**Hand-over note after the visit to the university design class**

The class runs a table contest, and one team wants us to build its entry: a ball-herding car and a door lifter. Table tennis balls of 38 mm lie on the floor. They score once they are in a bin, whose side door has to be raised first. We build one entry this year.

What the contest fixes:
- The start platform is 254 mm above the floor and 335 by 303 mm. Both machines start from it, and nothing may be fastened to it.
- The bin door is a clear 3 mm sheet of 0.3 kg, 359 mm wide and 253 mm high, in upright grooves. It stands square to the platform's side edge and shuts level with the platform, on a bevelled sill 1 mm high.
- The door has a hand hole, 96 by 15 mm, 26 mm below its top edge. The hole's middle is 185.5 mm out from the platform's edge.
- The control box gives 12 V through four switched channels, two of them reversing, with a stop button. No other electrical supply is allowed.

What the team wants:
- The door is up by at least 80 mm within two seconds of the start, and stays up without anyone holding it.
- The car gathers at least three balls side by side and pushes them into the bin at floor level.
- The car runs at 0.35 m/s or more.
- Both machines together weigh no more than 3 kg.
- The car looks like a cow and drops an imitation cow pat on command.
- Everything can be reset by hand between rounds, without tools.

It is used indoors, on a dry floor, for a few dozen rounds.

The maker is a small prototype workshop for sheet metal and light machining. It makes no moulds or press tools for a single piece, and one fitter does all the assembly.

## Design

**Who holds the door while the balls go in?**

The door must stay up while the balls are pushed under it. A car with its own lifting arm would be tied to the door just when it should be herding, so I make two separate machines.

They share a platform of 335 by 303 mm. A car 218 mm wide leaves a strip of at most 117 mm beside it. A base of about 1 kg there has its middle 59 mm from the edge and resists only 0.6 N m, too little for an arm that reaches out and carries the door. So the lifter becomes a table and the car starts on top, where its 16 N also serve as ballast. The deck is 256 by 212 mm, 80 mm above the platform, laser-cut from 2.5 mm 6061. The tyres' inner faces are 194 mm apart, so only 9 mm of each 12 mm tyre bears on it. The car has to be set down centrally.

**Reaching out, then lifting straight**

The door weighs 2.9 N. My first thought is a motor at the arm's root. The hook ends up 247 mm from the root, so the door alone asks 2.9 × 0.247 = 0.72 N m. That is more than the 0.6 N m of the motor I want for the wheels, and it takes a reversing channel I don't have. A spring at the root could lift the door, but it would also stop the arm from falling to it.

So I separate the two motions. The arm stands raised. When a solenoid lets go, the pull of the lifting cord tips it outward, and it falls and lands on the platform's edge. Then a spring hauls only the head, with its hook, up the arm's upper link.

That spring is a torsion spring of 1.1 mm wire on an acetal drum under the deck. Its rate is about 7.1 N mm per radian and it is wound up 1,160 degrees (20.2 rad). At the cord's radius of 18.5 mm that leaves 20.2 × 7.1 / 18.5 = 7.8 N with the door up, and about 10 N cocked. Door, head and friction need about 6 N. The cord runs under two pulleys on the lower link and over one at the top. A bought rotary damper in the drum holds the lift to about 0.4 m/s.

The lower link is a 6063 channel, 182 mm from root to elbow. The upper link is box tube, 25 by 12 by 1.5 mm, slotted through both walls for a carrier that travels 114 mm. It leans 19.5 degrees, so the nose enters the hand hole 8 mm from one end and finishes within 2 mm of the hole's middle. The door rises 98 mm.

No channel is left for the hook, so the door works it. As the head lands, the door's top edge pushes a plunger up with about 8 N. This swings the nose into the hole and rolls a bronze roller off a tapered peg, which frees the carrier. Hook, plunger and peg are hardened 420 stainless, because they strike and rub.

The root shaft is 5.9 mm, hardened and ground, in two bronze bushes. With the arm raised, a lever on it bears on the latch plunger with 1.6 N. Drawing the plunger takes about 0.8 N greased and 2.3 N dry, of the solenoid's 3 N. I grease it.

The landing is the arm's worst load. Rubber pads take about 0.6 J, and I estimate up to 11 N m at the elbow. The brace there works on a lever of 15 mm, so it sees about 700 N. It pulls 18.75 mm away from the tube's front wall, so its pin bends at 700 × 18.75 / 20.7 = 630 N/mm², which only a hardened pin survives (420 then yields above 1,000 N/mm²).

The base tips about the platform's edge. By my estimate it resists 1.7 N m alone and 4 N m with the car aboard. Arm and hanging door ask 0.9 N m, and the spring's first pull 1.6 N m. The two rear legs are therefore steel. In aluminium they would be 137 g lighter, 298 mm from the edge, which costs 0.4 N m, and the empty base would tip.

**A cow that herds**

At 60 rpm a 100 mm wheel gives 0.31 m/s, which is too slow. A 136 mm wheel gives 0.43 m/s. Even with all 16 N on the drive wheels and a friction of 1, each wheel can use only 16 × 0.068 / 2 = 0.54 N m. The bought gear motor is rated 0.6 N m, so the wheels slip before it stalls. The half-weight of 8 N hangs 20 mm outside the gear case and bends the 8 mm shaft by about 3 N/mm².

I put skids in front rather than castor wheels. They are flat, carry the scoop's sides directly and leave no gap for a ball. The scoop is 164 mm between plywood cheeks and takes four balls (152 mm). A backstop bar, 11 to 26 mm high, pushes at the balls' middle. A hard start tilts the car back, so a bought ball castor rides 8 mm clear behind and catches it after 8 degrees. The backstop's lower edge is then 29 mm up, still too low for a ball.

The hood is a rolled arch behind a leaning snout plate. Horns are green acrylic, and the eyes are table tennis balls on bronze wire spirals. The pat is a tangle of brass wire on a tray sloping 35 degrees, held by a small solenoid's plunger. When the plunger is drawn, a stripper plate wipes the pat off it.

**Making, wiring and putting together one of each**

For a single entry every shape has to come from a file or a standard bar. Shell and brackets are laser-cut 5052 with plain bends and one rolled arch, so holes stay clear of the bend lines. Cheeks and brow plate are laser-cut plywood, and the wheels are routed. Legs and links are sawn sections, drilled in jigs. Pins, bushes and pulleys are turned, the hardened pins ground afterwards. Motors, solenoids, damper, castor, plugs and fasteners are bought.

Two 4 mm leads rise between the motors and arch to the rear, clear of the wheels. They feed a junction board with resettable fuses, 1.1 A for each motor and 0.14 A for the pat's solenoid, so a stalled motor trips its own. The lifter has its own socket under the deck.

The car goes together as chassis with motors and board, then shell, then brow plate with horns and pat tray, then eyes, then wheels. On the lifter, rear legs, brackets and drum go under the deck first, and head and arm are built on the bench. Everything on the root shaft is threaded on in order. The front legs are tightened with the shaft in them, which lines up the bushes. Pins have E-clips, so arm and head come apart for service.

To reset, a thumb presses the head down and a finger opens the hook by a wire loop. A safety pin holds the carrier until the arm is raised and latched.

**What I can promise**

- Door up by 80 mm, and staying up: to be tested. By geometry it rises 98 mm, and the spring then holds it with 7.8 N against an estimated 6 N, but the hook's catch and the friction in the real grooves decide.
- Within two seconds: to be tested. The lift itself takes about 0.3 s; the arm's fall is not yet timed.
- Three balls abreast: met, four.
- Balls into the bin: to be tested. When the snout touches the raised door, a ball's centre is 2 mm past the door's near face, on the sill's flat crest. It needs some speed to roll on; if it stays there, the backstop must move forward.
- 0.35 m/s: met at the motor's rated speed, 0.43 m/s.
- 3 kg: to be weighed. The estimate is 2.35 kg, but with the car at the full 16 N that I design for, it comes close to the limit even before the ramp is added.
- 12 V and four channels: met. The two reversing ones drive the wheels, the other two the solenoids.
- Cow: met. Pat: to be tested; it slides off if friction on the tray stays below tan 35° = 0.7.
- Reset without tools: met, by the steps above; the pat's eye goes back on its plunger by hand too.
- Nothing fastened to the platform: met, the lifter stands on rubber pads by its weight. Both machines starting from it: not met yet, since the car can't get down to the floor. Its start is also to be tested, since the car has little room under the raised arm and its hanging head. The hook hangs about 65 mm above the deck and the hood is 103 mm high, so the car's place clear of it must be worked out first.

These weak spots stay open:
- The car has no way down from the deck, 334 mm above the floor. It needs a loose ramp with side rails, on a side that the falling arm leaves free. Its slope, which cheeks, skids and castor must clear, and its share of the 3 kg have to be worked out and settled with the contest. The rails must begin alongside the deck, where a drift of 9 mm takes a tyre over the edge.
- The catch depends on careful lining up, since the nose reaches only 5 mm past the door. Practise on a sample door. How far the base may stand out of place is still to be calculated.
- Without the car aboard, 1.7 against 1.6 N m is almost no margin. So the lifter is to be cocked and released only with the car on its deck, and the car waits there until the door is up: that makes it 4 against 1.6 N m.
- In the hardest landing the brace pin presses on the tube's front wall with about 220 N/mm², which is around the tube's yield. The wall needs a thicker section or a plate there before release; until then a few dozen rounds aren't shown. Check that hole after each session.

I haven't drawn the ramp in the model that follows. Like the tube's wall, it holds up the release: the car isn't to be started from the deck without it.

design.py (build123d, millimetres) builds the pieces and their assembly, and ends with product, the parts list, where each made piece names the folder of its shop programs. Its other words: bodies: what moves as one, the first standing still; joins: how the copies of a body hold; joints: a tree, each at 0 in the pose drawn; stops: copies that meet at the end of a range; loops: pins that close a linkage; couples: gears, screws, belts and cables; followers: pushed along until they touch; springs: their two ends; cables: drawn only; order: each copy with the way it comes from, and how far; show: about six seconds of the product at work; stands: false if it is held, hung or bolted down; mounted: what a wall, door or bench holds; along: threaded on before the wire is fixed; in_place: wound, tied or threaded where it sits; carries: the load of its use; yearly: how many are made in a year; spec: the ratings, loads, sizes and flows of such a product; turn: leaves its place by turning; aside: pushed off its place meanwhile; drives: what moves each axis; tools: tool points with their payload; unit: two parts of one bought reducer or screw. Part 1 of 3:

FILE: design.py
"""The"Mad Cow" contest entry: a tethered two-wheeled car and a spring-powered door lifter."""

from collections import namedtuple
from math import acos, asin, atan2, cos, degrees, hypot, pi, radians, sin, sqrt, tan

from build123d import *


X, Y, Z = Vector(1, 0, 0), Vector(0, 1, 0), Vector(0, 0, 1)
SIDES = (1, -1)  # the car's left, then its right
LOW = (Align.CENTER, Align.CENTER, Align.MIN)
HIGH = (Align.CENTER, Align.CENTER, Align.MAX)

# ---- Common sizes
THIN, SHEET = 1, 1.5  # sheet metal; a bend's inner radius is one thickness unless it has a name
M3_HOLE, M4_HOLE, M5_HOLE = 3.4, 4.5, 5.5
PLAY = 0.05  # running clearance, taken off the pins
EDGE = 0.3  # lead-in chamfers
CLIPS = {3: (2.3, 6, 0.6), 4: (3.2, 7, 0.6), 6: (4, 9, 0.7)}  # DIN 6799, by pin: groove, outside, thickness
PIN_HEADS, PIN_HEAD_T, PIN_LEAD = {3: 5, 4: 6, 6: 8}, 0.8, 0.5
PIN_END, END_PLAY = 1.5, 0.3  # pin beyond its groove; room between its head and its clip
NYLON_T, THRUST_T = 0.8, 1.6

# ---- Car: origin on the floor under the axle, +x to its left, -y ahead
CAR_AT, CAR_YAW = (-387, -164, 0), 19
WHEEL_D, WHEEL_T, WHEEL_X, TREAD_T = 136, 12, 97, 2
AXLE_Z = WHEEL_D / 2
WHEEL_PLATE_D, WHEEL_PLATE_T = 116, 0.5
WHEEL_POCKET_D, WHEEL_POCKET_L = (46, 114), 9.5  # under the wheel plate
HUB_FLANGE_D, HUB_FLANGE_T, HUB_D, HUB_L, SPIGOT_D, SPIGOT_L = 36, 3, 18, 12.5, 12, 6
HUB_PCD, HUB_PIN_D, HUB_PIN_AT = 27, 3, 8
WHEEL_PILOT_D, WHEEL_PILOT_L, WHEEL_SOCKET_D, WHEEL_SOCKET_L, WHEEL_SCREW_HEAD = 2.1, 9, 12.2, 6.5, 6

CAN_X, CAN_Y, CAN_D, CAN_L, CAN_CAP_D, CAN_CAP_L = 54, -9, 36, 46, 22, 10
CASE_X, CASE_TOP, CASE_BOTTOM, CASE_BOSS_D = 80, 85, 36, 14  # gear case and all inside it
CASE_SCREWS = [(-16, 43), (18, 43), (18, 78)]  # y, z
OUTPUT_D, OUTPUT_END = 8, 101
MODULE, OUTPUT_TEETH, PINION_TEETH, WORM_WHEEL_TEETH = 0.6, 48, 14, 24  # 82 to 1 in all
WORM_D, WORM_WHEEL_D, ARMATURE_SHAFT_D = 8, 20, 5
TRANSFER_Y = CAN_Y + (WORM_D + WORM_WHEEL_D) / 2
TRANSFER_Z = AXLE_Z - sqrt((MODULE * (OUTPUT_TEETH + PINION_TEETH) / 2) ** 2 - TRANSFER_Y**2)

CHASSIS_T, CHASSIS_Z, CHASSIS_Y = 2, 31, (-26, 32)
CHASSIS_WINDOWS = [(-54, 6, 36, 36), (0, 11, 40, 20), (54, 6, 36, 36)]  # x, y, width, length
# The tail castor rides 8 mm clear. A hard start tilts the car onto it by 8 degrees, too little to let a ball out under the scoop.
CASTOR_Y, CASTOR_D, CASTOR_H, CASTOR_BALL, CASTOR_SCREWS, CASTOR_TAP = 62, 24, 23, 19, 16, 6
BACKSTOP_Y, BACKSTOP_Z = (-124, -108), (11, 26)  # level with a ball's middle, and clear of the deck's studs
BOARD_SIZE, BOARD_T, BOARD_Y, BOARD_HOLES, STANDOFF_L = (64, 42), 1.6, 11, (54, 32), 10
BOARD_PLUGS = {"J1": (-8, -14), "J2": (12, -14), "J3": (22, 1), "J4": (-22, 1), "J5": (0, 15)}
BOARD_Z = CHASSIS_Z + CHASSIS_T + STANDOFF_L

CHEEK_X, CHEEK_T, CHEEK_FRONT, CHEEK_REAR, CHEEK_TOP, CHEEK_CLEAR = CASE_X + CHASSIS_T, 6, -177, 30, 54, 4.5
SKID_X, SKID_REAR, SKID_KNEE, SKID_TOE, SKID_RISE = (74, 97), -126, -167, 13, 30
SKID_TAB, SKID_SCREW = (20, 24), (-114, 15)
HOOD_REAR, HOOD_CROWN, HOOD_SWEEP, HOOD_KNEE_R, HOOD_FLAT = -36, 103, 60, 3, 2
HOOD_SKIRT_FRONT, HOOD_SKIRT_Z = -165, 38
HOOD_SCREW_YS, HOOD_SCREW_Z = (-71, -114, -157), 46  # all ahead of the wheels
SNOUT_FOOT, SNOUT_LEAN, SNOUT_H, SNOUT_SIDE, SNOUT_EAR, SNOUT_LIP = (0, -178, 53), 52, 80, 22, 28, 3

BROW_W, BROW_Y, BROW_T, BROW_SCREW = 176, (-14, 38), 6, (70, 32)
BROW_TOP = CASE_TOP + BROW_T
HORN_Y, HORN_T, HORN_BASE, HORN_TENON = 18, 8, (59, 83), (64, 78)
HORN_OUTER, HORN_TIP, HORN_INNER = [(82, 128), (60, 153)], (46, 153), (56, 128)  # x, z
EYE_D, EYE_WIRE, EYE_SOCKET, EYE_TOE = 38, 1.6, 1.7, 6
EYE_STEM, EYE_STEM_L = (-25, 3), 31  # from the can's axis
EYE_COILS = [(9, 32), (-37, 28), (19, 36), (-21, 31), (-3, 31), (-8, 31), (-4, 29), (-16, 25), (-10, 25), (-11, 24), (-16, 22), (-23, 20), (-2, 19)]  # quarter turns: twist, radius
EYE_SKEWER = (28, 2.5, 41)  # twist, bend radius, length right through the ball
LEAD_D, LEAD_HOLES, SLEEVE_D, MARKER_D = 4, [(3, -7), (13, -7)], 7, 5.2
LEAD_ARCHES = [[(-7, 150), (6, 179), (30, 194), (54, 199), (88, 199), (125, 190), (151, 180), (175, 166)], [(-6, 150), (9, 179), (36, 197), (65, 204), (93, 207), (112, 206)]]  # y, z
MARKER_L = 28
TETHER_PLUG, TETHER_PITCH, TETHER_NOSE = (6.9, 8.3, 14), 3, 6.5
WIRE_D, PLUG_H = 1.8, 10

TRAY_AT, TRAY_SLOPE, TRAY_L, TRAY_W = (0, 26, 118), 35, 70, 56
TRAY_RISER_Y, TRAY_RISER_W, TRAY_SCREWS = 12.75, 34, [(-10, 5.5), (10, 5.5)]
RELEASE_X, FENCE_X, FENCE_W, FENCE_H = 29, -7.8, 9, 13  # the fence keeps the pat's eye on the plunger
STRIPPER_X, STRIPPER_W, STRIPPER_H, STRIPPER_HOLE = -3.6, 14, 16, 6.5  # it wipes the eye off the plunger
PAT_Y, PAT_WIRE, CURL_R, CURL_PITCH, CURL_TURNS, CURL_RISE = 45, 1.2, 4.5, 5, 3, 1.4
CURL_TWISTS = [123, 39, 41, 42, 41, 41, 42, 43, 44, 45, 47, 49, 52, 55, 60, 68, 79, 94, 112]  # before each run of curls; the tangle as an even mound
PAT_EYE_X, PAT_EYE_R, PAT_HOOP_R = -5, 4, 21

Solenoid = namedtuple("Solenoid", "length width height wall axis plunger pin holes clip tip watts pull hold")  # open frame; clip and tip from its middle, switched off
RELEASE_SOL = Solenoid(30, 16, 14, 1.2, 7.9, 5.5, 2, 15, 30, 36, watts=5, pull=0.8, hold=8)
LATCH_SOL = Solenoid(39, 28, 24, 1.6, 13.1, 10, 3, 20, 36.5, 45.5, watts=12, pull=3, hold=30)
SOL_STROKE = 10

# ---- Lifter: origin on the floor under the arm's root, the arm swinging in y = 0
# A spring drum under the deck hauls the head up the upper link by a cord, with 10.2 N when cocked and 7.8 N at the top; door and head need 6 N.
# A rotary damper in the drum holds the lift to about 0.4 m/s, and a rubber buffer in the upper link takes the last 0.02 J.
# To cock it, a thumb presses the head right down and a finger draws the hook open by its loop, so that its roller rises into the neck of the trip peg.
# The safety pin then goes through the upper link, over the guide screw, until the arm is raised and latched. A solenoid lets the arm fall.
# The door's edge pushes the trip plunger straight up, with 8 N; that swings the nose into the door's hole and the roller off the peg, 4 mm before the arm lands.
# Rubber pads under the link and at the latch lever take the landing's 0.6 J.
# The base stands on the platform by its weight. It resists 1.7 N m about the platform's edge, and 4 N m with the car aboard, as at the start of a round;
# arm and hanging door ask 0.9 N m, and the first pull of the spring 1.6 N m.
PLATFORM_Z, DECK_Z, DECK_T, DECK_X, DECK_Y = 254, 334, 2.5, (-7, 249), (-100, 112)
UNDER_DECK = DECK_Z - DECK_T
DECK_NOTCH = (36, 19)
LEG_W, LEG_T, BEARING_T, LEG_SCREWS, LEG_TAP, PAD_T = 22, 8, 6, 11, 10, 1
LEG_H = UNDER_DECK - PLATFORM_Z - PAD_T
BEARING_LEGS, PLAIN_LEGS = [(4, -95), (4, 13.2), (4, 106)], [(238, -94), (238, 106)]  # the shaft runs in the first two, and passes clear through the third
BUSH_D, BUSH_PRESS, BUSH_FLANGE_D, BUSH_FLANGE_T = 8, 0.03, 11, 2
BUSH_LAND, BUSH_RELIEF_D = 3, 6.5  # the short land lets a leg stand 1.5 degrees askew
SAFETY_D, SAFETY_L, SAFETY_RING_R, SAFETY_HOLE, SAFETY_STOW_Z = 2, 32, 6, 2.2, 300  # out of use it sticks in the far rear leg
BIG_STUDS, SPRING_STUDS, SPRING_SCREW = [(91, 34), (137, -15)], [(43, 41), (120, 12)], (103, 3)
LATCH_SCREWS, SOCKET_STUD = [(11, -33), (23, -36), (49, -77)], (184, -27)
SOCKET_DROP, SOCKET_REACH = 13, 12
BANNER_T = 1
BANNER_TOP = [(-1, 287), (1, 311), (11, 325), (34, 329), (64, 322), (86, 324), (114, 329), (135, 323), (147, 317), (161, 325), (185, 329), (208, 324), (227, 317), (245, 319), (256, 306)]  # x, z
BANNER_LOW = [(257, 280), (244, 273), (215, 274), (181, 281), (147, 282), (120, 280), (99, 286), (79, 281), (55, 273), (28, 279), (15, 273)]

ROOT_Z, SHAFT_D, SHAFT_PLAY, SHAFT_Y, CROSS_PIN_D, ROOT_SWING = 283, 6, 0.1, (-97.5, 130), 2.5, 90
BLOCK_W, BLOCK_T, BLOCK_TURN = 28, 16, 55
ARM_BOSS_R, ARM_T, CRANK_R = 8, 8, 3.5
LEVER_L, LEVER_KNEE, LEVER_FLANK, LEVER_Y = 42, 24, 3, -63  # its left flank is upright with the arm down
LEVER_CAM = [(24, -9), (30, -18), (LEVER_L, -5)]  # its back pushes the plunger in on a 25 degree slope as the arm is raised
LATCH_T, LATCH_BITE, STOP_TAB_W, STOP_PAD, STOP_PAD_Z = 2, 4, 20, (6, 12, 10), 318
LATCHED = 87  # here the lever bears on the plunger with 1.6 N; of the solenoid's 3 N that needs 0.8 N greased, and 2.3 N dry
LATCH_X = LEVER_L - LATCH_BITE + LATCH_SOL.tip
LATCH_Z = ROOT_Z + LEVER_L * cos(radians(LATCHED)) - LEVER_FLANK + LATCH_SOL.plunger / 2

LINK_DROOP, LINK_W, LINK_T, LINK_L, LINK_FLOOR, LINK_EDGE, LINK_EAR_R = 9, 16, 2, 238, -12.5, 1, 6
ELBOW_AT, PEG_AT, PIVOT_D, SMALL_PIVOT_D, ELBOW_WASHER_T = 182, 218, 6, 4, 1
PEG_END, PEG_NECK_L, PEG_TAPER = 30.4, 6.2, 15  # the taper, 8 degrees past centre, draws the roller inward against the hook's stop
LINK_PIVOTS = [(0, SHAFT_D), (-ELBOW_AT, PIVOT_D), (-PEG_AT, PIVOT_D)]
LINK_ROW, CRANK_SCREW_AT, STAY_AT = -4, 56, 91
CLAMP_AT = 161  # so that the brace always clears the elbow's clip
LINK_HOLES, LINK_TAPS = [(-CRANK_SCREW_AT, -1), (-CLAMP_AT, 1)], [(-STAY_AT, 1), (-CLAMP_AT, -1)]  # x, wall; the second hole lets a key reach the clamp screw
LINK_H, LINK_STEP, LINK_TONGUE = 20, PEG_AT + LINK_EAR_R, LINK_FLOOR + LINK_T + 0.3  # the channel's height as sold, and where its walls end
LINK_PAD_X, LINK_PAD_T = (-66, -40), 10  # it lies across the platform's edge
STAY_PITCH, STAY_W, STAY_TOP, STAY_HOLE, STAY_PLAY = 53, 10, (-13.5, 338), 3.2, 0.2
STAY_JOG, STAY_TAB = 23, 7  # each strip is cranked, so that the stay's three pins lie parallel to the root shaft
LUG_T, LUG_BEND, LUG_W, LUG_SCREW = 0.8, 3.2, 12, (33, 68)  # spring strip: its tail gives when the landing draws the stay taut
PULLEY_D, PULLEY_ROOT, PULLEY_W, CORD_D = 20, 11, 11.4, 1  # the deep groove keeps the cord's turn on the raised arm at 0.06 N m

MAST_LEAN, MAST_W, MAST_T, MAST_WALL, MAST_Y, MAST_ENDS = 19.5, 25, 12, 1.5, 15, (-8, 206)
MAST_FRONT, MAST_BACK = MAST_Y - MAST_T / 2, MAST_Y + MAST_T / 2
LIFT, COCKED, SLOT_U, SLOT_W, GUIDES_S = 114, -112.6, 2.5, 4.1, (174, 146)  # u across the upper link, s along it
LIFT_BUFFER, BUFFER_GIVE = (12, 8), 4  # width and thickness; how far the slot runs on past it
TOP_PULLEY_S, TOP_PULLEY_D, TOP_PULLEY_ROOT, TOP_PULLEY_W = 198, 28, 24, 4.8
CORD_U = -MAST_W / 2 - TOP_PULLEY_W / 2 - 0.1
BRACE_ANCHOR, BRACE_W, BRACE_T, BRACE_TAIL, BRACE_SLOT_W, ELBOW_RANGE = (-7.5, 58), 11, 2, 5, 3.3, (0, 50)  # at work the load lies on the slot's end, not on the wing nut
BRACE_SPACER = (8, 6.4, MAST_FRONT + LINK_W / 2)  # outside, bore, length
CARRIER_Y, CARRIER_T, CARRIER_R, HEAD_PIN, CORD_EYE, CORD_EYE_D = 22, 5, 5, (-9, 176), (-16, 169), 2

SWIVEL_Y, SWIVEL_BALL, SWIVEL_NECK, SWIVEL_COLLAR, SWIVEL_DROP = 42.5, 11, 5, 10, 21
SWIVEL_SPIGOT, SWIVEL_PIN_Z, SWIVEL_PIN_HOLE = 10, -27, 3.2  # the cross pin keeps the head square to the door
HEAD_SPACER, JOURNAL_L = (10, 4.2, 10.7), 9.6  # outside, bore, length; the screw clamps it to the carrier, and the swivel turns on its journal
HEAD_T, HEAD_W, HEAD_Y, HEAD_LIP, HEAD_LEG, HEAD_FLANGE_Y = 1.2, 20, (28.5, 66), -29, -85, (31, 50)  # heights are from the head's pivot
HEAD_TAB_Y, HEAD_TAB_Z = 50.5, (-62, -34)  # it carries the guide block
GUIDE_T, GUIDE_FACE_Y, GUIDE_FLARE, GUIDE_SCREWS = 12, 46, (-74, 54), [(55, -39), (55, -57)]
GUIDE_BROW, GUIDE_NOTCH, GUIDE_SEAT, GUIDE_PAD_Z, GUIDE_RELIEF = 36, (50.5, -31.3), (46.5, -43), -52, 0.8
GUIDE_THROAT, GUIDE_CORNER_R, BUFFER_D, BUFFER_H, BUFFER_BORE_L = -55, 1.6, 6, 6, 2.5
TRIP_D, TRIP_HEAD, TRIP_TIP_D, TRIP_SPRING = 3, (5, 3.2), 1.5, (4.6, 0.3, 14)  # spring: outside, wire, free length; it keeps the hook shut
HOOK_PIVOT, HOOK_PIN_D, HOOK_HOLE, HOOK_EAR_R, HOOK_SWING, HOOK_W, HOOK_Y, HOOK_BEND = (31, -35), 3, 3.1, 3.4, 12, 15.4, 38, 1.8
HOOK_SIDE = HOOK_W / 2 + HOOK_BEND + HEAD_T / 2  # the middle of its ears
HOOK_TOP, HOOK_LOW, HOOK_KNEE, NOSE_L, NOSE_W, NOSE_RISE, WINDOW_W, WINDOW_Z = -35.5, -90, -94.5, 12.5, 8, 25, 5, (-82, -42)  # the nose reaches 5 mm past the door, and stays in its hole as the hook rebounds
TAB_W, TAB_END, TAB_Z = 7, 48.5, HOOK_TOP + HOOK_BEND  # level with the pivot, so that the plunger hardly rubs on it
ROLLER_AT, ROLLER = (33.6, -67.6), (5, 18.6)  # outside, length
LOOP_Z, LOOP_HOLE, LOOP_WIRE, LOOP_EYE_R, LOOP_STEM, LOOP_R = -87, 3.2, 1, 2.1, 12, 10

DRUM_AT, DRUM_D, DRUM_ROOT, DRUM_GROOVE, DRUM_Y, DRUM_ARBOR, DRUM_AXLE_D = (72, 299), 42, 36, 5, (-4.5, 6), 18, 6
HANGER_Y, HANGER_W = (-10, 49), 16  # outer faces of the spring bracket's legs
HANGER_WINDOW_AT, HANGER_WINDOW = (64, 16), (40, 26)
SPRING_WIRE, SPRING_R, SPRING_COILS, SPRING_PITCH, SPRING_PRELOAD = 1.1, 12, 27, 1.4, 1160  # 7 N mm a radian
SPRING_Y, SPRING_RISE, SPRING_TOE, DRIVE_PIN_X, DRIVE_PIN_D = 7, 30, 15, 5, 3  # the toe still reaches past its pin once the load has pushed the coil onto the arbor
DAMPER_D, DAMPER_L, DAMPER_PRESS, DAMPER_ROTOR_D, AXLE_FLAT = 12, 12, 0.04, 9, 2.2  # its rotor is held by the flat on the axle

# ---- Contest table, which the lifter stands and works on
TABLE_X, TABLE_Y, TABLE_WALL, SILL_H, SILL_BEVEL = (-60, 275), (-153, 150), 12, 1, 4
DOOR_X, DOOR_Y, DOOR_T = (-425, -66), 41, 3
DOOR_H = PLATFORM_Z - SILL_H  # shut, it stands on the sill, level with the platform
DOOR_HOLE, DOOR_RAIL = (96, 15), 26  # the hand hole that the door is lifted by, in its middle and this far under its top edge


def at(point, axis=Z, across=None):
    """The place at point whose z runs along axis."""
    return Location(Plane(origin=point, x_dir=across, z_dir=axis))


def facing(x, y, z, angle=0):
    """The place at x, y, z whose z points to -y, turned anticlockwise by angle as seen from there."""
    return at((x, y, z), -Y, X) * Rot(0, 0, angle)


def point(place, *local):
    """Where a point that is given in place lies."""
    return (place * Location(Vector(*local))).position


def way(place, direction):
    """Where a direction that is given in place points."""
    return point(place, *direction) - place.position


def front(y):
    """The x-z sketch plane at y; it extrudes toward -y."""
    return Plane.XZ.offset(-y)


def polar(radius, angle):
    return Vector(radius * cos(radians(angle)), radius * sin(radians(angle)))


CAR = Location(CAR_AT, (0, 0, CAR_YAW))
SNOUT = Plane(origin=SNOUT_FOOT, x_dir=X, z_dir=(0, -sin(radians(SNOUT_LEAN)), cos(radians(SNOUT_LEAN))))
TRAY = Location(TRAY_AT, (-TRAY_SLOPE, 0, 0))
EYES = [Location((side * CAN_X, CAN_Y, CASE_TOP), (0, 0, -side * EYE_TOE)) * Pos(*EYE_STEM) for side in SIDES]
BOARD_POSTS = [(x * BOARD_HOLES[0] / 2, BOARD_Y + y * BOARD_HOLES[1] / 2) for x in SIDES for y in SIDES]
CASTOR_HOLES = [(side * CASTOR_SCREWS / 2, CASTOR_Y) for side in SIDES]
LEG_HOLES = [(x + side * LEG_SCREWS / 2, y) for x, y in BEARING_LEGS + PLAIN_LEGS for side in SIDES]

LINK = Location((0, 0, ROOT_Z), (0, -LINK_DROOP, 0))
MAST = Location(point(LINK, -ELBOW_AT, 0, 0), (0, -MAST_LEAN, 0))
HEAD = Location(point(MAST, HEAD_PIN[0], 0, HEAD_PIN[1]))
CRANK_L = hypot(CRANK_SCREW_AT, LINK_ROW)
CRANK_ANGLE = 180 + LINK_DROOP - degrees(asin(LINK_ROW / CRANK_L))
LEVER_ANGLE = 90
STAY_FOOT = point(LINK, -STAY_AT, LINK_W / 2, LINK_ROW)
STAY_SPAN = Vector(STAY_TOP) - Vector(STAY_FOOT.X, STAY_FOOT.Z)
STAY_RISE, STAY_KINK = degrees(atan2(STAY_SPAN.Y, STAY_SPAN.X)), degrees(acos(STAY_SPAN.length / (2 * STAY_PITCH)))  # the knee hangs a little, and folds downward
STAY_STEP = STAY_JOG + SHEET + STAY_PLAY
STAY_Y, LUG_STEP = LINK_W / 2 + STAY_PLAY + SHEET / 2, STAY_JOG + (SHEET + LUG_T) / 2 + STAY_PLAY
LUG_Y = STAY_Y + STAY_STEP + LUG_STEP
BRACE_TOP = point(MAST, BRACE_ANCHOR[0], -LINK_W / 2, BRACE_ANCHOR[1])
CLAMP = point(LINK, -CLAMP_AT, -LINK_W / 2, LINK_ROW)
BRACE_ANGLE = degrees(atan2(CLAMP.Z - BRACE_TOP.Z, CLAMP.X - BRACE_TOP.X))
BRACE_SLOT = [(point(MAST * Rot(0, turn, 0), BRACE_ANCHOR[0], -LINK_W / 2, BRACE_ANCHOR[1]) - CLAMP).length for turn in ELBOW_RANGE]
DRIVE_PIN = (DRIVE_PIN_X, -SPRING_R - (SPRING_WIRE + DRIVE_PIN_D) / 2)
NOSE_TOP = HOOK_KNEE + (DOOR_Y + DOOR_T - HOOK_Y) * tan(radians(NOSE_RISE)) + HEAD_T / 2 / cos(radians(NOSE_RISE))  # where the door hangs
DOOR_TOP = HEAD.position.Z + NOSE_TOP + DOOR_RAIL
DOOR_DROP = DOOR_TOP - PLATFORM_Z
TAB_OPEN = (Location(HOOK_PIVOT, -HOOK_SWING) * Pos(TAB_END - HOOK_PIVOT[0], TAB_Z - HOOK_PIVOT[1])).position  # where the hook's tab lands on its ledge
TRIP_TRAVEL = TAB_Z - TAB_OPEN.Y - (TAB_OPEN.X - SWIVEL_Y - TRIP_TIP_D / 2) * tan(radians(HOOK_SWING))


# ---- Shapes that several pieces share
def strip(plane, points, thickness, inner=None):
    """Section of a bent strip whose middle runs through points; its inner radius is one thickness unless given."""
    with BuildLine() as middle:
        FilletPolyline(*points, radius=(inner or thickness) + thickness / 2)
    return band(plane, middle.wire(), thickness)


def band(plane, middle, thickness):
    """Section of a sheet whose middle follows a wire of lines and arcs."""
    left, right = (middle.offset_2d(thickness / 2, side=side, closed=False) for side in (Side.LEFT, Side.RIGHT))
    ends = [Edge.make_line(left @ k, min((right @ 0, right @ 1), key=lambda p: (p - left @ k).length)) for k in (0, 1)]
    return plane * Face(Wire([*left.edges(), *right.edges(), *ends]))


def teardrop(length, big, small):
    """Two circles a length apart along x, and the tangents between them."""
    angle = degrees(acos((big - small) / length))
    with BuildSketch() as outline:
        with BuildLine():
            heel = CenterArc((0, 0), big, angle, 360 - 2 * angle)
            toe = CenterArc((length, 0), small, -angle, 2 * angle)
            Line(heel @ 1, toe @ 0)
            Line(toe @ 1, heel @ 0)
        make_face()
    return outline.sketch


def flatted(diameter, flat):
    """A circle with a flat on its +x side, so far from its centre."""
    with BuildSketch() as outline:
        Circle(diameter / 2)
        with Locations((flat, 0)):
            Rectangle(diameter, diameter, align=(Align.MIN, Align.CENTER), mode=Mode.SUBTRACT)
    return outline.sketch


def tangent(radius, corner, side):
    """Where a line from corner touches a circle about the origin; side 1 is anticlockwise."""
    return polar(radius, degrees(atan2(corner[1], corner[0]) + side * acos(radius / hypot(*corner))))


def teeth(count, tip, root, turn=0):
    """Outline of a gear inside a bought unit; straight flanks."""
    step = 360 / count
    corners = [polar(r, turn + step * (k + part)) for k in range(count) for r, part in ((root, -0.24), (tip, -0.09), (tip, 0.09), (root, 0.24))]
    return Face(Wire.make_polygon(corners))


def turned(profile):
    """Solid of revolution about z, from its corners (radius, z)."""
    with BuildPart() as part:
        with BuildSketch(Plane.XZ):
            Polygon(*profile, align=None)
        revolve(axis=Axis.Z)
    return part.part


def mouths(part, diameter):
    """The two end edges of the bore of this diameter."""
    return [edge for edge in part.edges().filter_by(GeomType.CIRCLE) if abs(edge.radius - diameter / 2) < 0.001]


def outer_mouths(part, diameter, axis):
    """The edges where bores of this diameter, which run along axis through two walls, meet the outside."""
    levels = ShapeList(mouths(part, diameter)).group_by(axis)
    return levels[0] + levels[-1]


def coil(angle, radius, pitch, step=180):
    """A helix about z that starts on x, in steps of so many degrees."""
    return [Location((0, 0, pitch * start / 360), (0, 0, start)) * Edge.make_helix(pitch, pitch * min(step, angle - start) / 360, radius) for start in range(0, angle, step)]


def wire_path(moves):
    """Centre line of a bent wire that starts up z and first bends toward x; each move is a straight length, or (twist, angle, radius), with a pitch for a coil."""
    place, heading, toward, edges = Vector(), Z, X, []
    for move in moves:
        if isinstance(move, tuple):
            twist, angle, radius, *pitch = move
            toward = toward.rotate(Axis((0, 0, 0), heading), twist)
            centre, normal = place + toward * radius, Axis((0, 0, 0), heading.cross(toward))
            if pitch:
                edges += [at(centre, normal.direction, -toward) * edge for edge in coil(angle, radius, *pitch)]
            else:
                edges.append(Edge.make_three_point_arc(*(centre - toward.rotate(normal, angle * part) * radius for part in (0, 0.5, 1))))
            heading, toward = heading.rotate(normal, angle), toward.rotate(normal, angle)
        else:
            edges.append(Edge.make_line(place, place + heading * move))
        place = edges[-1] @ 1
    return edges


def bent_wire(edges, diameter):
    with BuildPart() as wire:
        with BuildSketch(Plane(origin=edges[0] @ 0, z_dir=edges[0] % 0)):
            Circle(diameter / 2)
        sweep(path=Wire(edges))
    return wire.part


# ---- Car: chassis and shell
def make_chassis():
    wall, floor = CASE_X + CHASSIS_T / 2, CHASSIS_Z + CHASSIS_T / 2
    with BuildPart() as chassis:
        extrude(strip(front(CHASSIS_Y[0]), [(-wall, CASE_TOP - 1), (-wall, floor), (wall, floor), (wall, CASE_TOP - 1)], CHASSIS_T), CHASSIS_Y[1] - CHASSIS_Y[0], Y)
        fillet(chassis.edges().filter_by(Axis.X).group_by(Axis.Z)[-1], 5)
        with BuildSketch(Plane.YZ):
            with Locations((0, AXLE_Z)):
                Circle(CASE_BOSS_D / 2 + 0.25)
            with Locations(*CASE_SCREWS):
                Circle(M4_HOLE / 2)
        extrude(amount=WHEEL_X, both=True, mode=Mode.SUBTRACT)
        with BuildSketch(Plane.XY.offset(CHASSIS_Z)):  # tail for the castor
            SlotCenterPoint((0, (CHASSIS_Y[1] + CASTOR_Y) / 2), (0, CASTOR_Y), CASTOR_D + 2)
        extrude(amount=CHASSIS_T)
        with BuildSketch(Plane.XY.offset(CHASSIS_Z)):
            for x, y, width, length in CHASSIS_WINDOWS:
                with Locations((x, y)):
                    RectangleRounded(width, length, 5)
            with Locations(*BOARD_POSTS, *CASTOR_HOLES):
                Circle(M3_HOLE / 2)
        extrude(amount=CHASSIS_T, mode=Mode.SUBTRACT)
    return chassis.part


def make_backstop():
    """A bar across the scoop, far enough ahead to push the balls over the sill; the skids' screws hold its ends."""
    end, (ahead, behind) = CHEEK_X - 1.5 * SHEET, BACKSTOP_Y
    with BuildPart() as backstop:
        extrude(strip(Plane.XY.offset(BACKSTOP_Z[0]), [(-end, behind), (-end, ahead), (end, ahead), (end, behind)], SHEET), BACKSTOP_Z[1] - BACKSTOP_Z[0], Z)
        fillet(backstop.edges().filter_by(Axis.X).group_by(Axis.Y)[-1], 3)
        with Locations(at((0, *SKID_SCREW), X)):
            Hole(M3_HOLE / 2, CHEEK_X)
    return backstop.part


def make_cheek():
    """Drawn flat: x is the car's y, y is the height."""
    with BuildPart() as cheek:
        with BuildSketch():
            Polygon((CHEEK_FRONT, 10), (SKID_KNEE + 3, SHEET), (SKID_REAR - 2, SHEET), (SKID_REAR + 1, CHEEK_CLEAR), (CHEEK_REAR - 20, CHEEK_CLEAR), (CHEEK_REAR, 30),
                    (CHEEK_REAR, CHEEK_TOP), (CHEEK_FRONT + 2, CHEEK_TOP), (CHEEK_FRONT, CHEEK_TOP - 2.5), align=None)
            with Locations(*CASE_SCREWS[:2]):
                Circle(M4_HOLE / 2, mode=Mode.SUBTRACT)
            with Locations(SKID_SCREW, *[(y, HOOD_SCREW_Z) for y in HOOD_SCREW_YS]):
                Circle(M3_HOLE / 2, mode=Mode.SUBTRACT)
        extrude(amount=CHEEK_T)
    return cheek.part


def make_left_skid():
    toe = Vector(SKID_KNEE, SHEET / 2) + polar(SKID_TOE, 180 - SKID_RISE)
    tab_x, heel_x = CHEEK_X - SHEET / 2, CHEEK_X + CHEEK_T + 2
    with BuildPart() as skid:
        extrude(strip(Plane.YZ.offset(SKID_X[0]), [(SKID_REAR, SHEET / 2), (SKID_KNEE, SHEET / 2), toe], SHEET), SKID_X[1] - SKID_X[0], X)
        fillet([e for e in skid.edges().sort_by(Axis.Y) if abs(e.length - SHEET) < 0.01][:2], 6)
        extrude(strip(front(SKID_SCREW[0]), [(tab_x, SKID_TAB[1]), (tab_x, SHEET / 2), (heel_x, SHEET / 2)], SHEET), SKID_TAB[0] / 2, both=True)
        fillet(skid.edges().filter_by(Axis.X).group_by(Axis.Z)[-1], 4)
        with Locations((heel_x, SKID_REAR, 0)):  # neck between sole and tab
            Box(heel_x - CHEEK_X - SHEET, SKID_TAB[0], SHEET, align=(Align.MAX, Align.MIN, Align.MIN))
        with Locations(at((CHEEK_X, *SKID_SCREW), X)):
            Hole(M3_HOLE / 2, 2 * SHEET)
    return skid.part


def make_right_skid():
    with BuildPart() as skid:
        add(mirror(make_left_skid(), Plane.YZ, mode=Mode.PRIVATE))
    return skid.part


def make_hood():
    """A rolled arch whose front edge follows the back of the snout, with a skirt inside each cheek."""
    sweep_angle, knee = radians(HOOD_SWEEP), HOOD_KNEE_R + THIN / 2
    radius = (CHEEK_X - THIN / 2 - HOOD_FLAT * cos(sweep_angle) - knee * (1 - sin(sweep_angle))) / sin(sweep_angle)
    centre = Vector(0, HOOD_CROWN - THIN / 2 - radius)
    with BuildLine() as outside:
        CenterArc(centre, radius + THIN / 2, 90 - HOOD_SWEEP, 2 * HOOD_SWEEP)
    arch = split(Face.extrude(front(HOOD_REAR) * outside.edge(), Y * (CHEEK_FRONT - HOOD_REAR)), SNOUT.offset(-THIN), Keep.BOTTOM).face()
    with BuildLine() as middle:
        spring_line = centre + polar(radius, 90 - HOOD_SWEEP)
        flat = Line(spring_line, spring_line + polar(HOOD_FLAT, -HOOD_SWEEP))
        bend = JernArc(flat @ 1, flat % 1, knee, HOOD_SWEEP - 90)
        Line(bend @ 1, ((bend @ 1).X, HOOD_SKIRT_Z))
    with BuildPart() as hood:
        extrude(band(front(HOOD_REAR), middle.wire(), THIN), HOOD_REAR - HOOD_SKIRT_FRONT, -Y)
        mirror(about=Plane.YZ)
        thicken(arch, THIN, normal_override=-Z)
        with BuildSketch(Plane.YZ):
            with Locations(*[(y, HOOD_SCREW_Z) for y in HOOD_SCREW_YS]):
                Circle(M3_HOLE / 2)
        extrude(amount=WHEEL_X, both=True, mode=Mode.SUBTRACT)
    return hood.part


def make_snout():
    """Drawn with its face on z = 0; an ear folds back outside each cheek."""
    ear = CHEEK_X + CHEEK_T + THIN / 2
    half = ear - 1.5 * THIN
    screw = SNOUT.to_local_coords(Vector(0, HOOD_SCREW_YS[-1], HOOD_SCREW_Z))
    with BuildPart() as snout:
        extrude(strip(front(0), [(-ear, -SNOUT_EAR), (-ear, -THIN / 2), (ear, -THIN / 2), (ear, -SNOUT_EAR)], THIN), SNOUT_SIDE, Y)
        fillet(snout.edges().filter_by(Axis.X).group_by(Axis.Z)[0], 6)
        with BuildSketch():
            with BuildLine():
                ThreePointArc((-half, SNOUT_SIDE), (0, SNOUT_H), (half, SNOUT_SIDE))
                Line((half, SNOUT_SIDE), (-half, SNOUT_SIDE))
            make_face()
        extrude(amount=-THIN)
        with BuildSketch():  # the upper lip of the mouth
            RectangleRounded(2 * CHEEK_X, 2 * SNOUT_LIP, SNOUT_LIP - 0.1)
        extrude(amount=-THIN, mode=Mode.SUBTRACT)
        with Locations(at(screw, X)):
            Hole(M3_HOLE / 2, WHEEL_X)
    return snout.part


# ---- Car: wheels, each along z with the disc's inner face on z = 0
def make_wheel_disc():
    with BuildPart() as disc:
        Cylinder(WHEEL_D / 2 - TREAD_T, WHEEL_T, align=LOW)
        Cylinder(WHEEL_SOCKET_D / 2, WHEEL_SOCKET_L, align=LOW, mode=Mode.SUBTRACT)
        with BuildSketch():
            Circle(WHEEL_POCKET_D[1] / 2)
            Circle(WHEEL_POCKET_D[0] / 2, mode=Mode.SUBTRACT)
        extrude(amount=WHEEL_POCKET_L, mode=Mode.SUBTRACT)
        with PolarLocations(HUB_PCD / 2, 3):
            Cylinder(WHEEL_PILOT_D / 2, WHEEL_PILOT_L, align=LOW, mode=Mode.SUBTRACT)
    return disc.part


def make_tread():
    with BuildPart() as tread:
        with BuildSketch():
            Circle(WHEEL_D / 2)
            Circle(WHEEL_D / 2 - TREAD_T, mode=Mode.SUBTRACT)
        extrude(amount=WHEEL_T)
    return tread.part


def make_wheel_plate():
    with BuildPart() as plate:
        with BuildSketch():
            Circle(WHEEL_PLATE_D / 2)
            Circle(SPIGOT_D / 2 + 0.15, mode=Mode.SUBTRACT)
            with PolarLocations(HUB_PCD / 2, 3):
                Circle(M3_HOLE / 2, mode=Mode.SUBTRACT)
        extrude(amount=WHEEL_PLATE_T)
    return plate.part


HUB_PROFILE = [(SPIGOT_D / 2 - EDGE, SPIGOT_L), (SPIGOT_D / 2, SPIGOT_L - EDGE), (SPIGOT_D / 2, 0), (HUB_FLANGE_D / 2, 0), (HUB_FLANGE_D / 2, -HUB_FLANGE_T),
               (HUB_D / 2, -HUB_FLANGE_T), (HUB_D / 2, EDGE - HUB_L), (HUB_D / 2 - EDGE, -HUB_L)]


def make_hub():
    """z = 0 is the flange's face toward the wheel."""
    with BuildPart() as hub:
        add(turned([(0, SPIGOT_L), *HUB_PROFILE, (0, -HUB_L)]))
        Hole(OUTPUT_D / 2)
        chamfer(mouths(hub, OUTPUT_D), EDGE)
        with Locations(Pos(0, 0, -HUB_FLANGE_T) * Rot(180, 0, 0)):
            with PolarLocations(HUB_PCD / 2, 3):
                CounterSinkHole(M3_HOLE / 2, WHEEL_SCREW_HEAD / 2, counter_sink_angle=90)
        with Locations(at((0, 0, -HUB_PIN_AT), Y)):
            Hole(HUB_PIN_D / 2, HUB_D)
    return hub.part


# ---- Car: face and tail
def make_brow_plate():
    with BuildPart() as brow:
        with BuildSketch():
            with Locations((0, sum(BROW_Y) / 2)):
                RectangleRounded(BROW_W, BROW_Y[1] - BROW_Y[0], 4)
            for side in SIDES:
                with Locations((side * CAN_X, CAN_Y - CAN_D / 2)):
                    SlotCenterToCenter(CAN_D, CAN_D + 2, rotation=90, mode=Mode.SUBTRACT)
                with Locations((side * sum(HORN_TENON) / 2, HORN_Y + HORN_T / 2)):
                    Rectangle(HORN_TENON[1] - HORN_TENON[0] + 0.2, HORN_T + 0.2, mode=Mode.SUBTRACT)
            with Locations(*TRAY_SCREWS, *[(side * BROW_SCREW[0], BROW_SCREW[1]) for side in SIDES]):
                Circle(M3_HOLE / 2, mode=Mode.SUBTRACT)
            with Locations(*LEAD_HOLES):
                Circle(SLEEVE_D / 2, mode=Mode.SUBTRACT)
            with Locations(*[(eye.position.X, eye.position.Y) for eye in EYES]):
                Circle(EYE_SOCKET / 2, mode=Mode.SUBTRACT)
        extrude(amount=BROW_T)
    return brow.part


def make_horn():
    """Drawn flat: y is the height above the floor."""
    with BuildPart() as horn:
        with BuildSketch():
            with BuildLine():
                Polyline((HORN_BASE[0], BROW_TOP), (HORN_TENON[0], BROW_TOP), (HORN_TENON[0], CASE_TOP + 0.5), (HORN_TENON[1], CASE_TOP + 0.5), (HORN_TENON[1], BROW_TOP), (HORN_BASE[1], BROW_TOP))
                ThreePointArc((HORN_BASE[1], BROW_TOP), *HORN_OUTER)
                RadiusArc(HORN_OUTER[1], HORN_TIP, -20)
                ThreePointArc(HORN_TIP, HORN_INNER, (HORN_BASE[0], BROW_TOP))
            make_face()
        extrude(amount=HORN_T, dir=Z)
    return horn.part


EYE_MOVES = [EYE_STEM_L, *[(twist, 90, radius) for twist, radius in EYE_COILS], (EYE_SKEWER[0], 90, EYE_SKEWER[1]), EYE_SKEWER[2]]


def make_eye_spiral():
    return bent_wire(wire_path(EYE_MOVES), EYE_WIRE)


def make_eye():
    """A table tennis ball, pierced along z for the spiral's end."""
    with BuildPart() as eye:
        Sphere(EYE_D / 2, rotation=(90, 0, 0))
        Sphere(EYE_D / 2 - 0.5, rotation=(90, 0, 0), mode=Mode.SUBTRACT)
        Hole(EYE_SOCKET / 2)
    return eye.part


def make_tray():
    slope = Plane(TRAY).offset(-SHEET / 2)
    tail = slope.from_local_coords((0, TRAY_L, 0))
    ridge = tail.Z + (tail.Y - TRAY_RISER_Y) * tan(radians(TRAY_SLOPE))
    foot, relief = BROW_TOP + SHEET / 2, FENCE_W / 2 + SHEET
    with BuildPart() as tray:
        extrude(strip(Plane.YZ, [(0, foot), (TRAY_RISER_Y, foot), (TRAY_RISER_Y, ridge), (tail.Y, tail.Z)], SHEET), TRAY_RISER_W / 2, both=True)
        with BuildSketch(slope):
            with Locations((0, (TRAY_L + relief) / 2)):
                RectangleRounded(TRAY_W, TRAY_L - relief, 5)
            with Locations((RELEASE_X - 4, 0)):
                RectangleRounded(RELEASE_SOL.length + 8, RELEASE_SOL.width, 2)
            with Locations(*[(RELEASE_X + side * RELEASE_SOL.holes / 2, 0) for side in SIDES]):
                Circle(M3_HOLE / 2, mode=Mode.SUBTRACT)
        extrude(amount=SHEET / 2, both=True)
        with BuildSketch(slope):
            with Locations((FENCE_X + 2 * SHEET, 0)):
                Rectangle(TRAY_W, 2 * relief, align=(Align.MAX, Align.CENTER))
        extrude(amount=SHEET, both=True, mode=Mode.SUBTRACT)
        extrude(strip(Plane(TRAY * facing(0, 0, 0)), [(FENCE_X - SHEET / 2, FENCE_H), (FENCE_X - SHEET / 2, -SHEET / 2), (0, -SHEET / 2)], SHEET), FENCE_W / 2, both=True)
        with Locations(*[(x, y, foot) for x, y in TRAY_SCREWS]):
            Hole(M3_HOLE / 2, SHEET)
    return tray.part


RELEASE_Z = THIN + RELEASE_SOL.axis  # the plunger's height above the tray


def make_stripper():
    """Its foot lies under the solenoid, and the plunger passes through its upright."""
    upright = STRIPPER_X + THIN / 2
    with BuildPart() as stripper:
        extrude(strip(front(0), [(upright, STRIPPER_H), (upright, THIN / 2), (RELEASE_X + RELEASE_SOL.length / 2, THIN / 2)], THIN), STRIPPER_W / 2, both=True)
        fillet(stripper.edges().filter_by(Axis.X).group_by(Axis.Z)[-1], 4)
        with Locations(at((upright, 0, RELEASE_Z), X)):
            Hole(STRIPPER_HOLE / 2, THIN)
        with Locations(*[(RELEASE_X + side * RELEASE_SOL.holes / 2, 0, THIN) for side in SIDES]):
            Hole(M3_HOLE / 2, THIN)
    return stripper.part


PAT_EYE = Vector(PAT_EYE_X, PAT_EYE_R - (RELEASE_SOL.plunger + PAT_WIRE) / 2, RELEASE_Z)
PAT_START = at(PAT_EYE, Z, Y) * Rot(0, 30, 0) * Pos(PAT_EYE_R, 0, 0) * Rot(0, 0, 180)
PAT_DROP = RELEASE_Z - PAT_EYE_R - PAT_WIRE / 2
PAT_STEM = PAT_Y - PAT_HOOP_R + PAT_EYE_X - PAT_EYE.Y - 2 * PAT_DROP * sin(radians(60))
PAT_MOVES = [(0, 300, PAT_EYE_R), (180, 60, PAT_DROP), (180, 60, PAT_DROP), PAT_STEM, (90, 90, -PAT_EYE_X), (180, 300, PAT_HOOP_R), (90, 90, CURL_R),
             *[move for twist in CURL_TWISTS for move in (CURL_RISE, (twist, 360 * CURL_TURNS, CURL_R, CURL_PITCH))]]


def make_cow_pat():
    """One wire: an eye on the plunger, a stem down to the tray, a hoop that lies on it, and runs of curls that climb round a mound."""
    return bent_wire([PAT_START * edge for edge in wire_path(PAT_MOVES)], PAT_WIRE)


def make_junction_board():
    with BuildPart() as board:
        with BuildSketch():
            RectangleRounded(*BOARD_SIZE, 2)
            with GridLocations(*BOARD_HOLES, 2, 2):
                Circle(1.6, mode=Mode.SUBTRACT)
        extrude(amount=BOARD_T)
    return board.part


# ---- Gear motor, bought left- and right-handed
def make_left_gear_case():
    with BuildPart() as case:
        with BuildSketch(Plane.YZ.offset(CASE_X)):  # spur gear housing
            with Locations((1, (CASE_TOP + CASE_BOTTOM) / 2)):
                RectangleRounded(46, CASE_TOP - CASE_BOTTOM, 6)
            with Locations((26, CASE_TOP - 5)):  # lug for the brow plate
                Rectangle(22, 10)
        extrude(amount=-18)
        with BuildSketch(Plane.YZ.offset(CAN_X - 10)):  # worm housing
            with Locations((TRANSFER_Y, TRANSFER_Z)):
                Circle(WORM_WHEEL_D / 2 + 3)
        extrude(amount=20)
        with Locations((CAN_X, CAN_Y, CASE_TOP)):
            Cylinder(8, CASE_TOP - CASE_BOTTOM, align=HIGH)
            Cylinder(CAN_D / 2 + 1, 12, align=HIGH)  # brush box
            Cylinder(7, 9, align=HIGH, mode=Mode.SUBTRACT)
            Cylinder(WORM_D / 2 + 0.6, CASE_TOP - CASE_BOTTOM - 6, align=HIGH, mode=Mode.SUBTRACT)
            Cylinder(ARMATURE_SHAFT_D / 2, CASE_TOP - CASE_BOTTOM - 2, align=HIGH, mode=Mode.SUBTRACT)
        with Locations(at((CASE_X, 0, AXLE_Z), X)):
            Cylinder(CASE_BOSS_D / 2, 2.5, align=LOW)
            Hole(OUTPUT_D / 2, 17)
        with Locations(at((CASE_X - 4, 0, AXLE_Z), X)):
            Cylinder(MODULE * OUTPUT_TEETH / 2 + 1, 8, align=HIGH, mode=Mode.SUBTRACT)
        with Locations(at((CASE_X - 4, TRANSFER_Y, TRANSFER_Z), X)):
            Cylinder(MODULE * PINION_TEETH / 2 + 1, 20, align=HIGH, mode=Mode.SUBTRACT)
        with Locations(at((CAN_X, TRANSFER_Y, TRANSFER_Z), X)):
            Cylinder(WORM_WHEEL_D / 2 + 0.6, 8.4, mode=Mode.SUBTRACT)
        with Locations(at((CAN_X - 8, TRANSFER_Y, TRANSFER_Z), X)):
            Cylinder(2, CASE_X - CAN_X + 7, align=LOW, mode=Mode.SUBTRACT)
        with Locations(*[at((CASE_X, y, z), X) for y, z in CASE_SCREWS]):
            Cylinder(2, 10, align=HIGH, mode=Mode.SUBTRACT)
        with Locations((*BROW_SCREW, CASE_TOP)):
            Cylinder(1.5, 8, align=HIGH, mode=Mode.SUBTRACT)
    return case.part


def make_right_gear_case():
    with BuildPart() as case:
        add(mirror(make_left_gear_case(), Plane.YZ, mode=Mode.PRIVATE))
    return case.part


def make_motor_can():
    top, bore = CAN_L + CAN_CAP_L, ARMATURE_SHAFT_D / 2
    with BuildPart() as can:
        Cylinder(CAN_D / 2, CAN_L, align=LOW)
        fillet(can.edges().sort_by(Axis.Z)[-1], 3)
        Cylinder(CAN_CAP_D / 2, top, align=LOW)
        fillet(can.edges().sort_by(Axis.Z)[-1], 4.5)
        Cylinder(CAN_D / 2 - 1.2, CAN_L - 3, align=LOW, mode=Mode.SUBTRACT)
        Cylinder(bore, top - 2, align=LOW, mode=Mode.SUBTRACT)
        with BuildSketch(Plane.XY.offset(7)):  # the two magnets
            Circle(CAN_D / 2 - 1.2)
            Circle(12, mode=Mode.SUBTRACT)
            Rectangle(CAN_D, 10, mode=Mode.SUBTRACT)
        extrude(amount=32)
    return can.part


def make_armature():
    """Shaft, worm, commutator and wound stack; z = 0 is the foot of the can."""
    shaft, low, top = (ARMATURE_SHAFT_D - PLAY) / 2, CASE_BOTTOM + 2.1 - CASE_TOP, CAN_L + CAN_CAP_L - 2.1
    pitch, start = pi * WORM_WHEEL_D / WORM_WHEEL_TEETH, CASE_BOTTOM + 7 - CASE_TOP
    worm = [(r, start + pitch * (k + part)) for k in range(6) for r, part in ((shaft, 0), (WORM_D / 2, 0.25), (WORM_D / 2, 0.55), (shaft, 0.8))]
    return turned([(0, low), (shaft, low), *worm, (shaft, -8), (5.5, -8), (5.5, 2), (10, 5), (10, 9), (11.5, 9), (11.5, 37), (10, 37), (8, 41), (shaft, 41), (shaft, top), (0, top)])


def make_transfer_gear():
    """Worm wheel and pinion on one pin; z = 0 is the worm's plane."""
    pinion = MODULE * PINION_TEETH / 2
    with BuildPart() as gear:
        extrude(teeth(WORM_WHEEL_TEETH, WORM_WHEEL_D / 2 - 0.1, WORM_WHEEL_D / 2 - 1.7), 4, both=True)
        extrude(teeth(PINION_TEETH, pinion + 0.7 * MODULE, pinion - 1.2 * MODULE, 180 / PINION_TEETH), CASE_X - CAN_X - 4.2)
        with Locations((0, 0, -7.8)):
            Cylinder(2 - PLAY / 2, CASE_X - CAN_X + 6.6, align=LOW)
    return gear.part


def make_output_shaft():
    """z = 0 is the gear case's mounting face."""
    wheel = MODULE * OUTPUT_TEETH / 2
    with BuildPart() as shaft:
        with Locations((0, 0, -16.8)):
            Cylinder((OUTPUT_D - PLAY) / 2, OUTPUT_END - CASE_X + 16.8, align=LOW)
        chamfer(shaft.edges().sort_by(Axis.Z)[-1], 0.5)
        extrude(Pos(0, 0, -8) * teeth(OUTPUT_TEETH, wheel + 0.7 * MODULE, wheel - 1.2 * MODULE), 3.85, both=True)
        with Locations(at((0, 0, WHEEL_X - WHEEL_PLATE_T - HUB_PIN_AT - CASE_X), Y)):
            Hole(HUB_PIN_D / 2, OUTPUT_D)
    return shaft.part


# ---- Solenoid, bought; it stands on z = 0 with its plunger out along +x, switched off
def coil_radius(size):
    return size.axis - size.wall - 1

def make_solenoid_frame(size):
    with BuildPart() as frame:
        Box(size.length, size.width, size.height, align=LOW)
        with Locations((0, 0, size.wall)):
            Box(size.length - 2 * size.wall, size.width, size.height, align=LOW, mode=Mode.SUBTRACT)
        with GridLocations(size.holes, 0, 2, 1):
            Hole(1.5, 2 * size.wall)
        with Locations(at((0, 0, size.axis), X)):
            Cylinder(coil_radius(size), size.length - 2 * size.wall)
            Hole(size.pin / 2 + 0.05, size.length)
        with Locations(at((-0.2 * size.length, 0, size.axis), X)):
            Cylinder(size.plunger / 2 + 0.05, size.length, align=LOW, mode=Mode.SUBTRACT)
    return frame.part


def make_solenoid_plunger(size):
    """Along z, from the middle of the frame."""
    back, heel, body, pin = -size.length / 2, SOL_STROKE - 0.2 * size.length, size.plunger / 2, size.pin / 2
    return turned([(0, back - 1), (pin + 1, back - 1), (pin + 1, back), (pin, back), (pin, heel), (body, heel), (body, size.clip), (body + 1.6, size.clip),
                   (body + 1.6, size.clip + 0.6), (body, size.clip + 0.6), (body, size.tip - EDGE), (body - EDGE, size.tip), (0, size.tip)])


def make_solenoid_spring(size):
    return make_sleeve(size.plunger + 1.6, size.plunger + 0.6, size.clip - size.length / 2)


# ---- Lifter: base
def make_deck():
    with BuildPart() as deck:
        with BuildSketch():
            with Locations((sum(DECK_X) / 2, sum(DECK_Y) / 2)):
                RectangleRounded(DECK_X[1] - DECK_X[0], DECK_Y[1] - DECK_Y[0], 1.5)
            with Locations((DECK_X[0], 0)):  # the lower link swings up into this notch
                SlotOverall(2 * DECK_NOTCH[0], DECK_NOTCH[1], mode=Mode.SUBTRACT)
            with Locations(*LEG_HOLES, *SPRING_STUDS, SPRING_SCREW, *LATCH_SCREWS, SOCKET_STUD, LUG_SCREW):
                Circle(M3_HOLE / 2, mode=Mode.SUBTRACT)
            with Locations(*BIG_STUDS):
                Circle(M5_HOLE / 2, mode=Mode.SUBTRACT)
        extrude(amount=DECK_T)
    return deck.part


def leg_bar(thickness):
    """Hangs from z = 0."""
    with BuildPart() as leg:
        Box(LEG_W, thickness, LEG_H, align=HIGH)
        with GridLocations(LEG_SCREWS, 0, 2, 1):
            Cylinder(1.5, LEG_TAP, align=HIGH, mode=Mode.SUBTRACT)
    return leg.part


def make_leg():
    """Of steel, so that the rear outweighs the arm's pull."""
    with BuildPart() as leg:
        add(leg_bar(LEG_T))
        with Locations(at((0, 0, SAFETY_STOW_Z - UNDER_DECK), Y)):
            Hole(SAFETY_HOLE / 2, LEG_T)
    return leg.part


def make_bearing_leg():
    with BuildPart() as leg:
        add(leg_bar(BEARING_T))
        with Locations(at((-BEARING_LEGS[0][0], 0, ROOT_Z - UNDER_DECK), Y)):
            Hole(BUSH_D / 2, BEARING_T)
        chamfer(mouths(leg, BUSH_D), EDGE)
    return leg.part


def make_foot_pad():
    with BuildPart() as pad:
        with BuildSketch():
            RectangleRounded(LEG_W, BEARING_T, 1)
        extrude(amount=PAD_T)
    return pad.part


BUSH_PROFILE = [((BUSH_D + BUSH_PRESS) / 2 - EDGE, BEARING_T), ((BUSH_D + BUSH_PRESS) / 2, BEARING_T - 2 * EDGE), ((BUSH_D + BUSH_PRESS) / 2, 0),
                (BUSH_FLANGE_D / 2, 0), (BUSH_FLANGE_D / 2, -BUSH_FLANGE_T)]
BUSH_BORE = [(SHAFT_D / 2 + EDGE, -BUSH_FLANGE_T), (SHAFT_D / 2, EDGE - BUSH_FLANGE_T), (SHAFT_D / 2, EDGE - BUSH_FLANGE_T + BUSH_LAND),
             (BUSH_RELIEF_D / 2, EDGE - BUSH_FLANGE_T + BUSH_LAND + 0.15), (BUSH_RELIEF_D / 2, BEARING_T)]


def make_bush():
    return turned([*BUSH_PROFILE, *BUSH_BORE])


SAFETY_MOVES = [SAFETY_L, (0, 70, 3), (180, 285, SAFETY_RING_R)]


def make_safety_pin():
    return bent_wire(wire_path(SAFETY_MOVES), SAFETY_D)


def make_banner():
    """Drawn flat: y is the height above the floor."""
    with BuildPart() as banner:
        with BuildSketch():
            with BuildLine():
                Spline(*BANNER_TOP, *BANNER_LOW, periodic=True)
            make_face()
        extrude(amount=BANNER_T, dir=Z)
    return banner.part


def make_spring_bracket():
    """Hangs from z = 0, the deck's underside; two legs carry the drum's axle."""
    near, far, axle = HANGER_Y[0] + SHEET / 2, HANGER_Y[1] - SHEET / 2, DRUM_AT[1] - UNDER_DECK
    left, right = SPRING_STUDS[0][0] - 7, BIG_STUDS[1][0] + 9
    with BuildPart() as bracket:
        extrude(strip(Plane.YZ.offset(DRUM_AT[0]), [(near, axle - HANGER_W / 2), (near, -SHEET / 2), (far, -SHEET / 2), (far, axle - HANGER_W / 2)], SHEET), HANGER_W / 2, both=True)
        fillet(bracket.edges().filter_by(Axis.Y).group_by(Axis.Z)[0], 6)
        with BuildSketch():
            with Locations((left, near + 1.5 * SHEET)):
                Rectangle(right - left, far - near - 3 * SHEET, align=Align.MIN)
            with Locations(SPRING_STUDS[0]):
                RectangleRounded(14, 14, 3)
            with Locations((BIG_STUDS[1][0], BIG_STUDS[1][1] + 4)):
                RectangleRounded(18, 26, 4)
            with Locations(HANGER_WINDOW_AT):
                RectangleRounded(*HANGER_WINDOW, 5, mode=Mode.SUBTRACT)
            with Locations(*SPRING_STUDS, SPRING_SCREW):
                Circle(M3_HOLE / 2, mode=Mode.SUBTRACT)
            with Locations(*BIG_STUDS):
                Circle(M5_HOLE / 2, mode=Mode.SUBTRACT)
        extrude(amount=-SHEET)
        with Locations(facing(DRUM_AT[0], HANGER_Y[0], axle)):
            CounterSinkHole(DRUM_AXLE_D / 2, DRUM_AXLE_D / 2 + EDGE, SHEET, 90)
        extrude(facing(DRUM_AT[0], far, axle, 90) * flatted(DRUM_AXLE_D + 0.2, AXLE_FLAT + 0.1), SHEET, both=True, mode=Mode.SUBTRACT)
    return bracket.part


def make_latch_bracket():
    """Hangs from z = 0; a short tab carries the latch lever's stop pad, and a long leg the solenoid."""
    stop, leg, top = LEVER_FLANK - STOP_PAD[0] - LATCH_T / 2, LEVER_Y - LATCH_SOL.axis - LATCH_T / 2, -LATCH_T / 2
    left, near, right, far = stop + 1.5 * LATCH_T, leg + 1.5 * LATCH_T, LATCH_X + LATCH_SOL.length / 2, LATCH_SCREWS[0][1] + 6
    with BuildPart() as bracket:
        extrude(strip(Plane.YZ.offset(LATCH_X), [(leg, LATCH_Z - UNDER_DECK - 8), (leg, top), (near + 10, top)], LATCH_T), LATCH_SOL.length / 2, both=True)
        fillet(bracket.edges().filter_by(Axis.Y).group_by(Axis.Z)[0], 3)
        extrude(strip(front(near), [(stop, STOP_PAD_Z - UNDER_DECK - STOP_PAD[2] / 2 - 1), (stop, top), (left + 10, top)], LATCH_T), STOP_TAB_W, Y)
        with BuildSketch():
            Polygon((left, near), (right, near), (right, near + 12), (LATCH_SCREWS[1][0] + 6, far), (left, far), align=None)
            with Locations((LATCH_SCREWS[2][0], LATCH_SCREWS[2][1] + 4)):
                RectangleRounded(14, 22, 4)
            with Locations(*LATCH_SCREWS):
                Circle(M3_HOLE / 2, mode=Mode.SUBTRACT)
        extrude(amount=-LATCH_T)
        with Locations(*[at((LATCH_X + side * LATCH_SOL.holes / 2, leg, LATCH_Z - UNDER_DECK), Y) for side in SIDES]):
            Hole(M3_HOLE / 2, LATCH_T)
    return bracket.part


def make_stop_pad():
    with BuildPart() as pad:
        with BuildSketch():
            RectangleRounded(*STOP_PAD[1:], 1)
        extrude(amount=STOP_PAD[0])
    return pad.part


def make_socket_bracket():
    """Hangs from z = 0 by the stud at its origin."""
    with BuildPart() as bracket:
        extrude(strip(front(0), [(-6, -SHEET / 2), (SOCKET_REACH - SHEET / 2, -SHEET / 2), (SOCKET_REACH - SHEET / 2, -SOCKET_DROP - 8)], SHEET), 8, both=True)
        fillet(bracket.edges().filter_by(Axis.X).group_by(Axis.Z)[0], 3)
        Hole(M3_HOLE / 2, 2 * SHEET)
        with Locations(at((SOCKET_REACH, 0, -SOCKET_DROP), X)):
            Hole(4.1, 2 * SHEET)
    return bracket.part


DRUM_ENDS = (HANGER_Y[0] + SHEET + 0.2, HANGER_Y[1] - SHEET - 0.2)
KNOT_ANGLE, KNOT_D, CORD_HOLE_D = 220, 4, 1.5
DRUM_KNOT = polar(DRUM_ROOT / 2 - 5.5, KNOT_ANGLE)


def make_drum():
    """Along z, which is the lifter's y; the spring lies on its long arbor."""
    with BuildPart() as drum:
        with Locations((0, 0, DRUM_ENDS[0])):
            Cylinder(DRUM_ARBOR / 2, DRUM_ENDS[1] - DRUM_ENDS[0], align=LOW)
        with Locations((0, 0, DRUM_Y[0])):
            Cylinder(DRUM_D / 2, DRUM_Y[1] - DRUM_Y[0], align=LOW)
        with BuildSketch():
            Circle(DRUM_D / 2)
            Circle(DRUM_ROOT / 2, mode=Mode.SUBTRACT)
        extrude(amount=DRUM_GROOVE / 2, both=True, mode=Mode.SUBTRACT)
        Hole(DRUM_AXLE_D / 2)
        with Locations((0, 0, DRUM_ENDS[1])):
            Cylinder(DAMPER_D / 2, DAMPER_L + 0.5, align=HIGH, mode=Mode.SUBTRACT)
        chamfer([ShapeList(mouths(drum, DRUM_AXLE_D)).sort_by(Axis.Z)[0], ShapeList(mouths(drum, DAMPER_D)).sort_by(Axis.Z)[-1]], EDGE)
        with Locations((DRIVE_PIN[0], -DRIVE_PIN[1])):
            Hole(DRIVE_PIN_D / 2)
        with Locations(DRUM_KNOT):  # the cord goes in by a radial hole and is knotted here
            Hole(KNOT_D / 2)
        with Locations(at(DRUM_KNOT, DRUM_KNOT)):
            Cylinder(CORD_HOLE_D / 2, DRUM_D / 2, align=LOW, mode=Mode.SUBTRACT)
    return drum.part


SPRING_TURN = 360 * SPRING_COILS + 180 - SPRING_RISE
SPRING_TAIL = (UNDER_DECK - SHEET - DRUM_AT[1] - (SPRING_R + SPRING_WIRE / 2) * cos(radians(SPRING_RISE))) / sin(radians(SPRING_RISE))
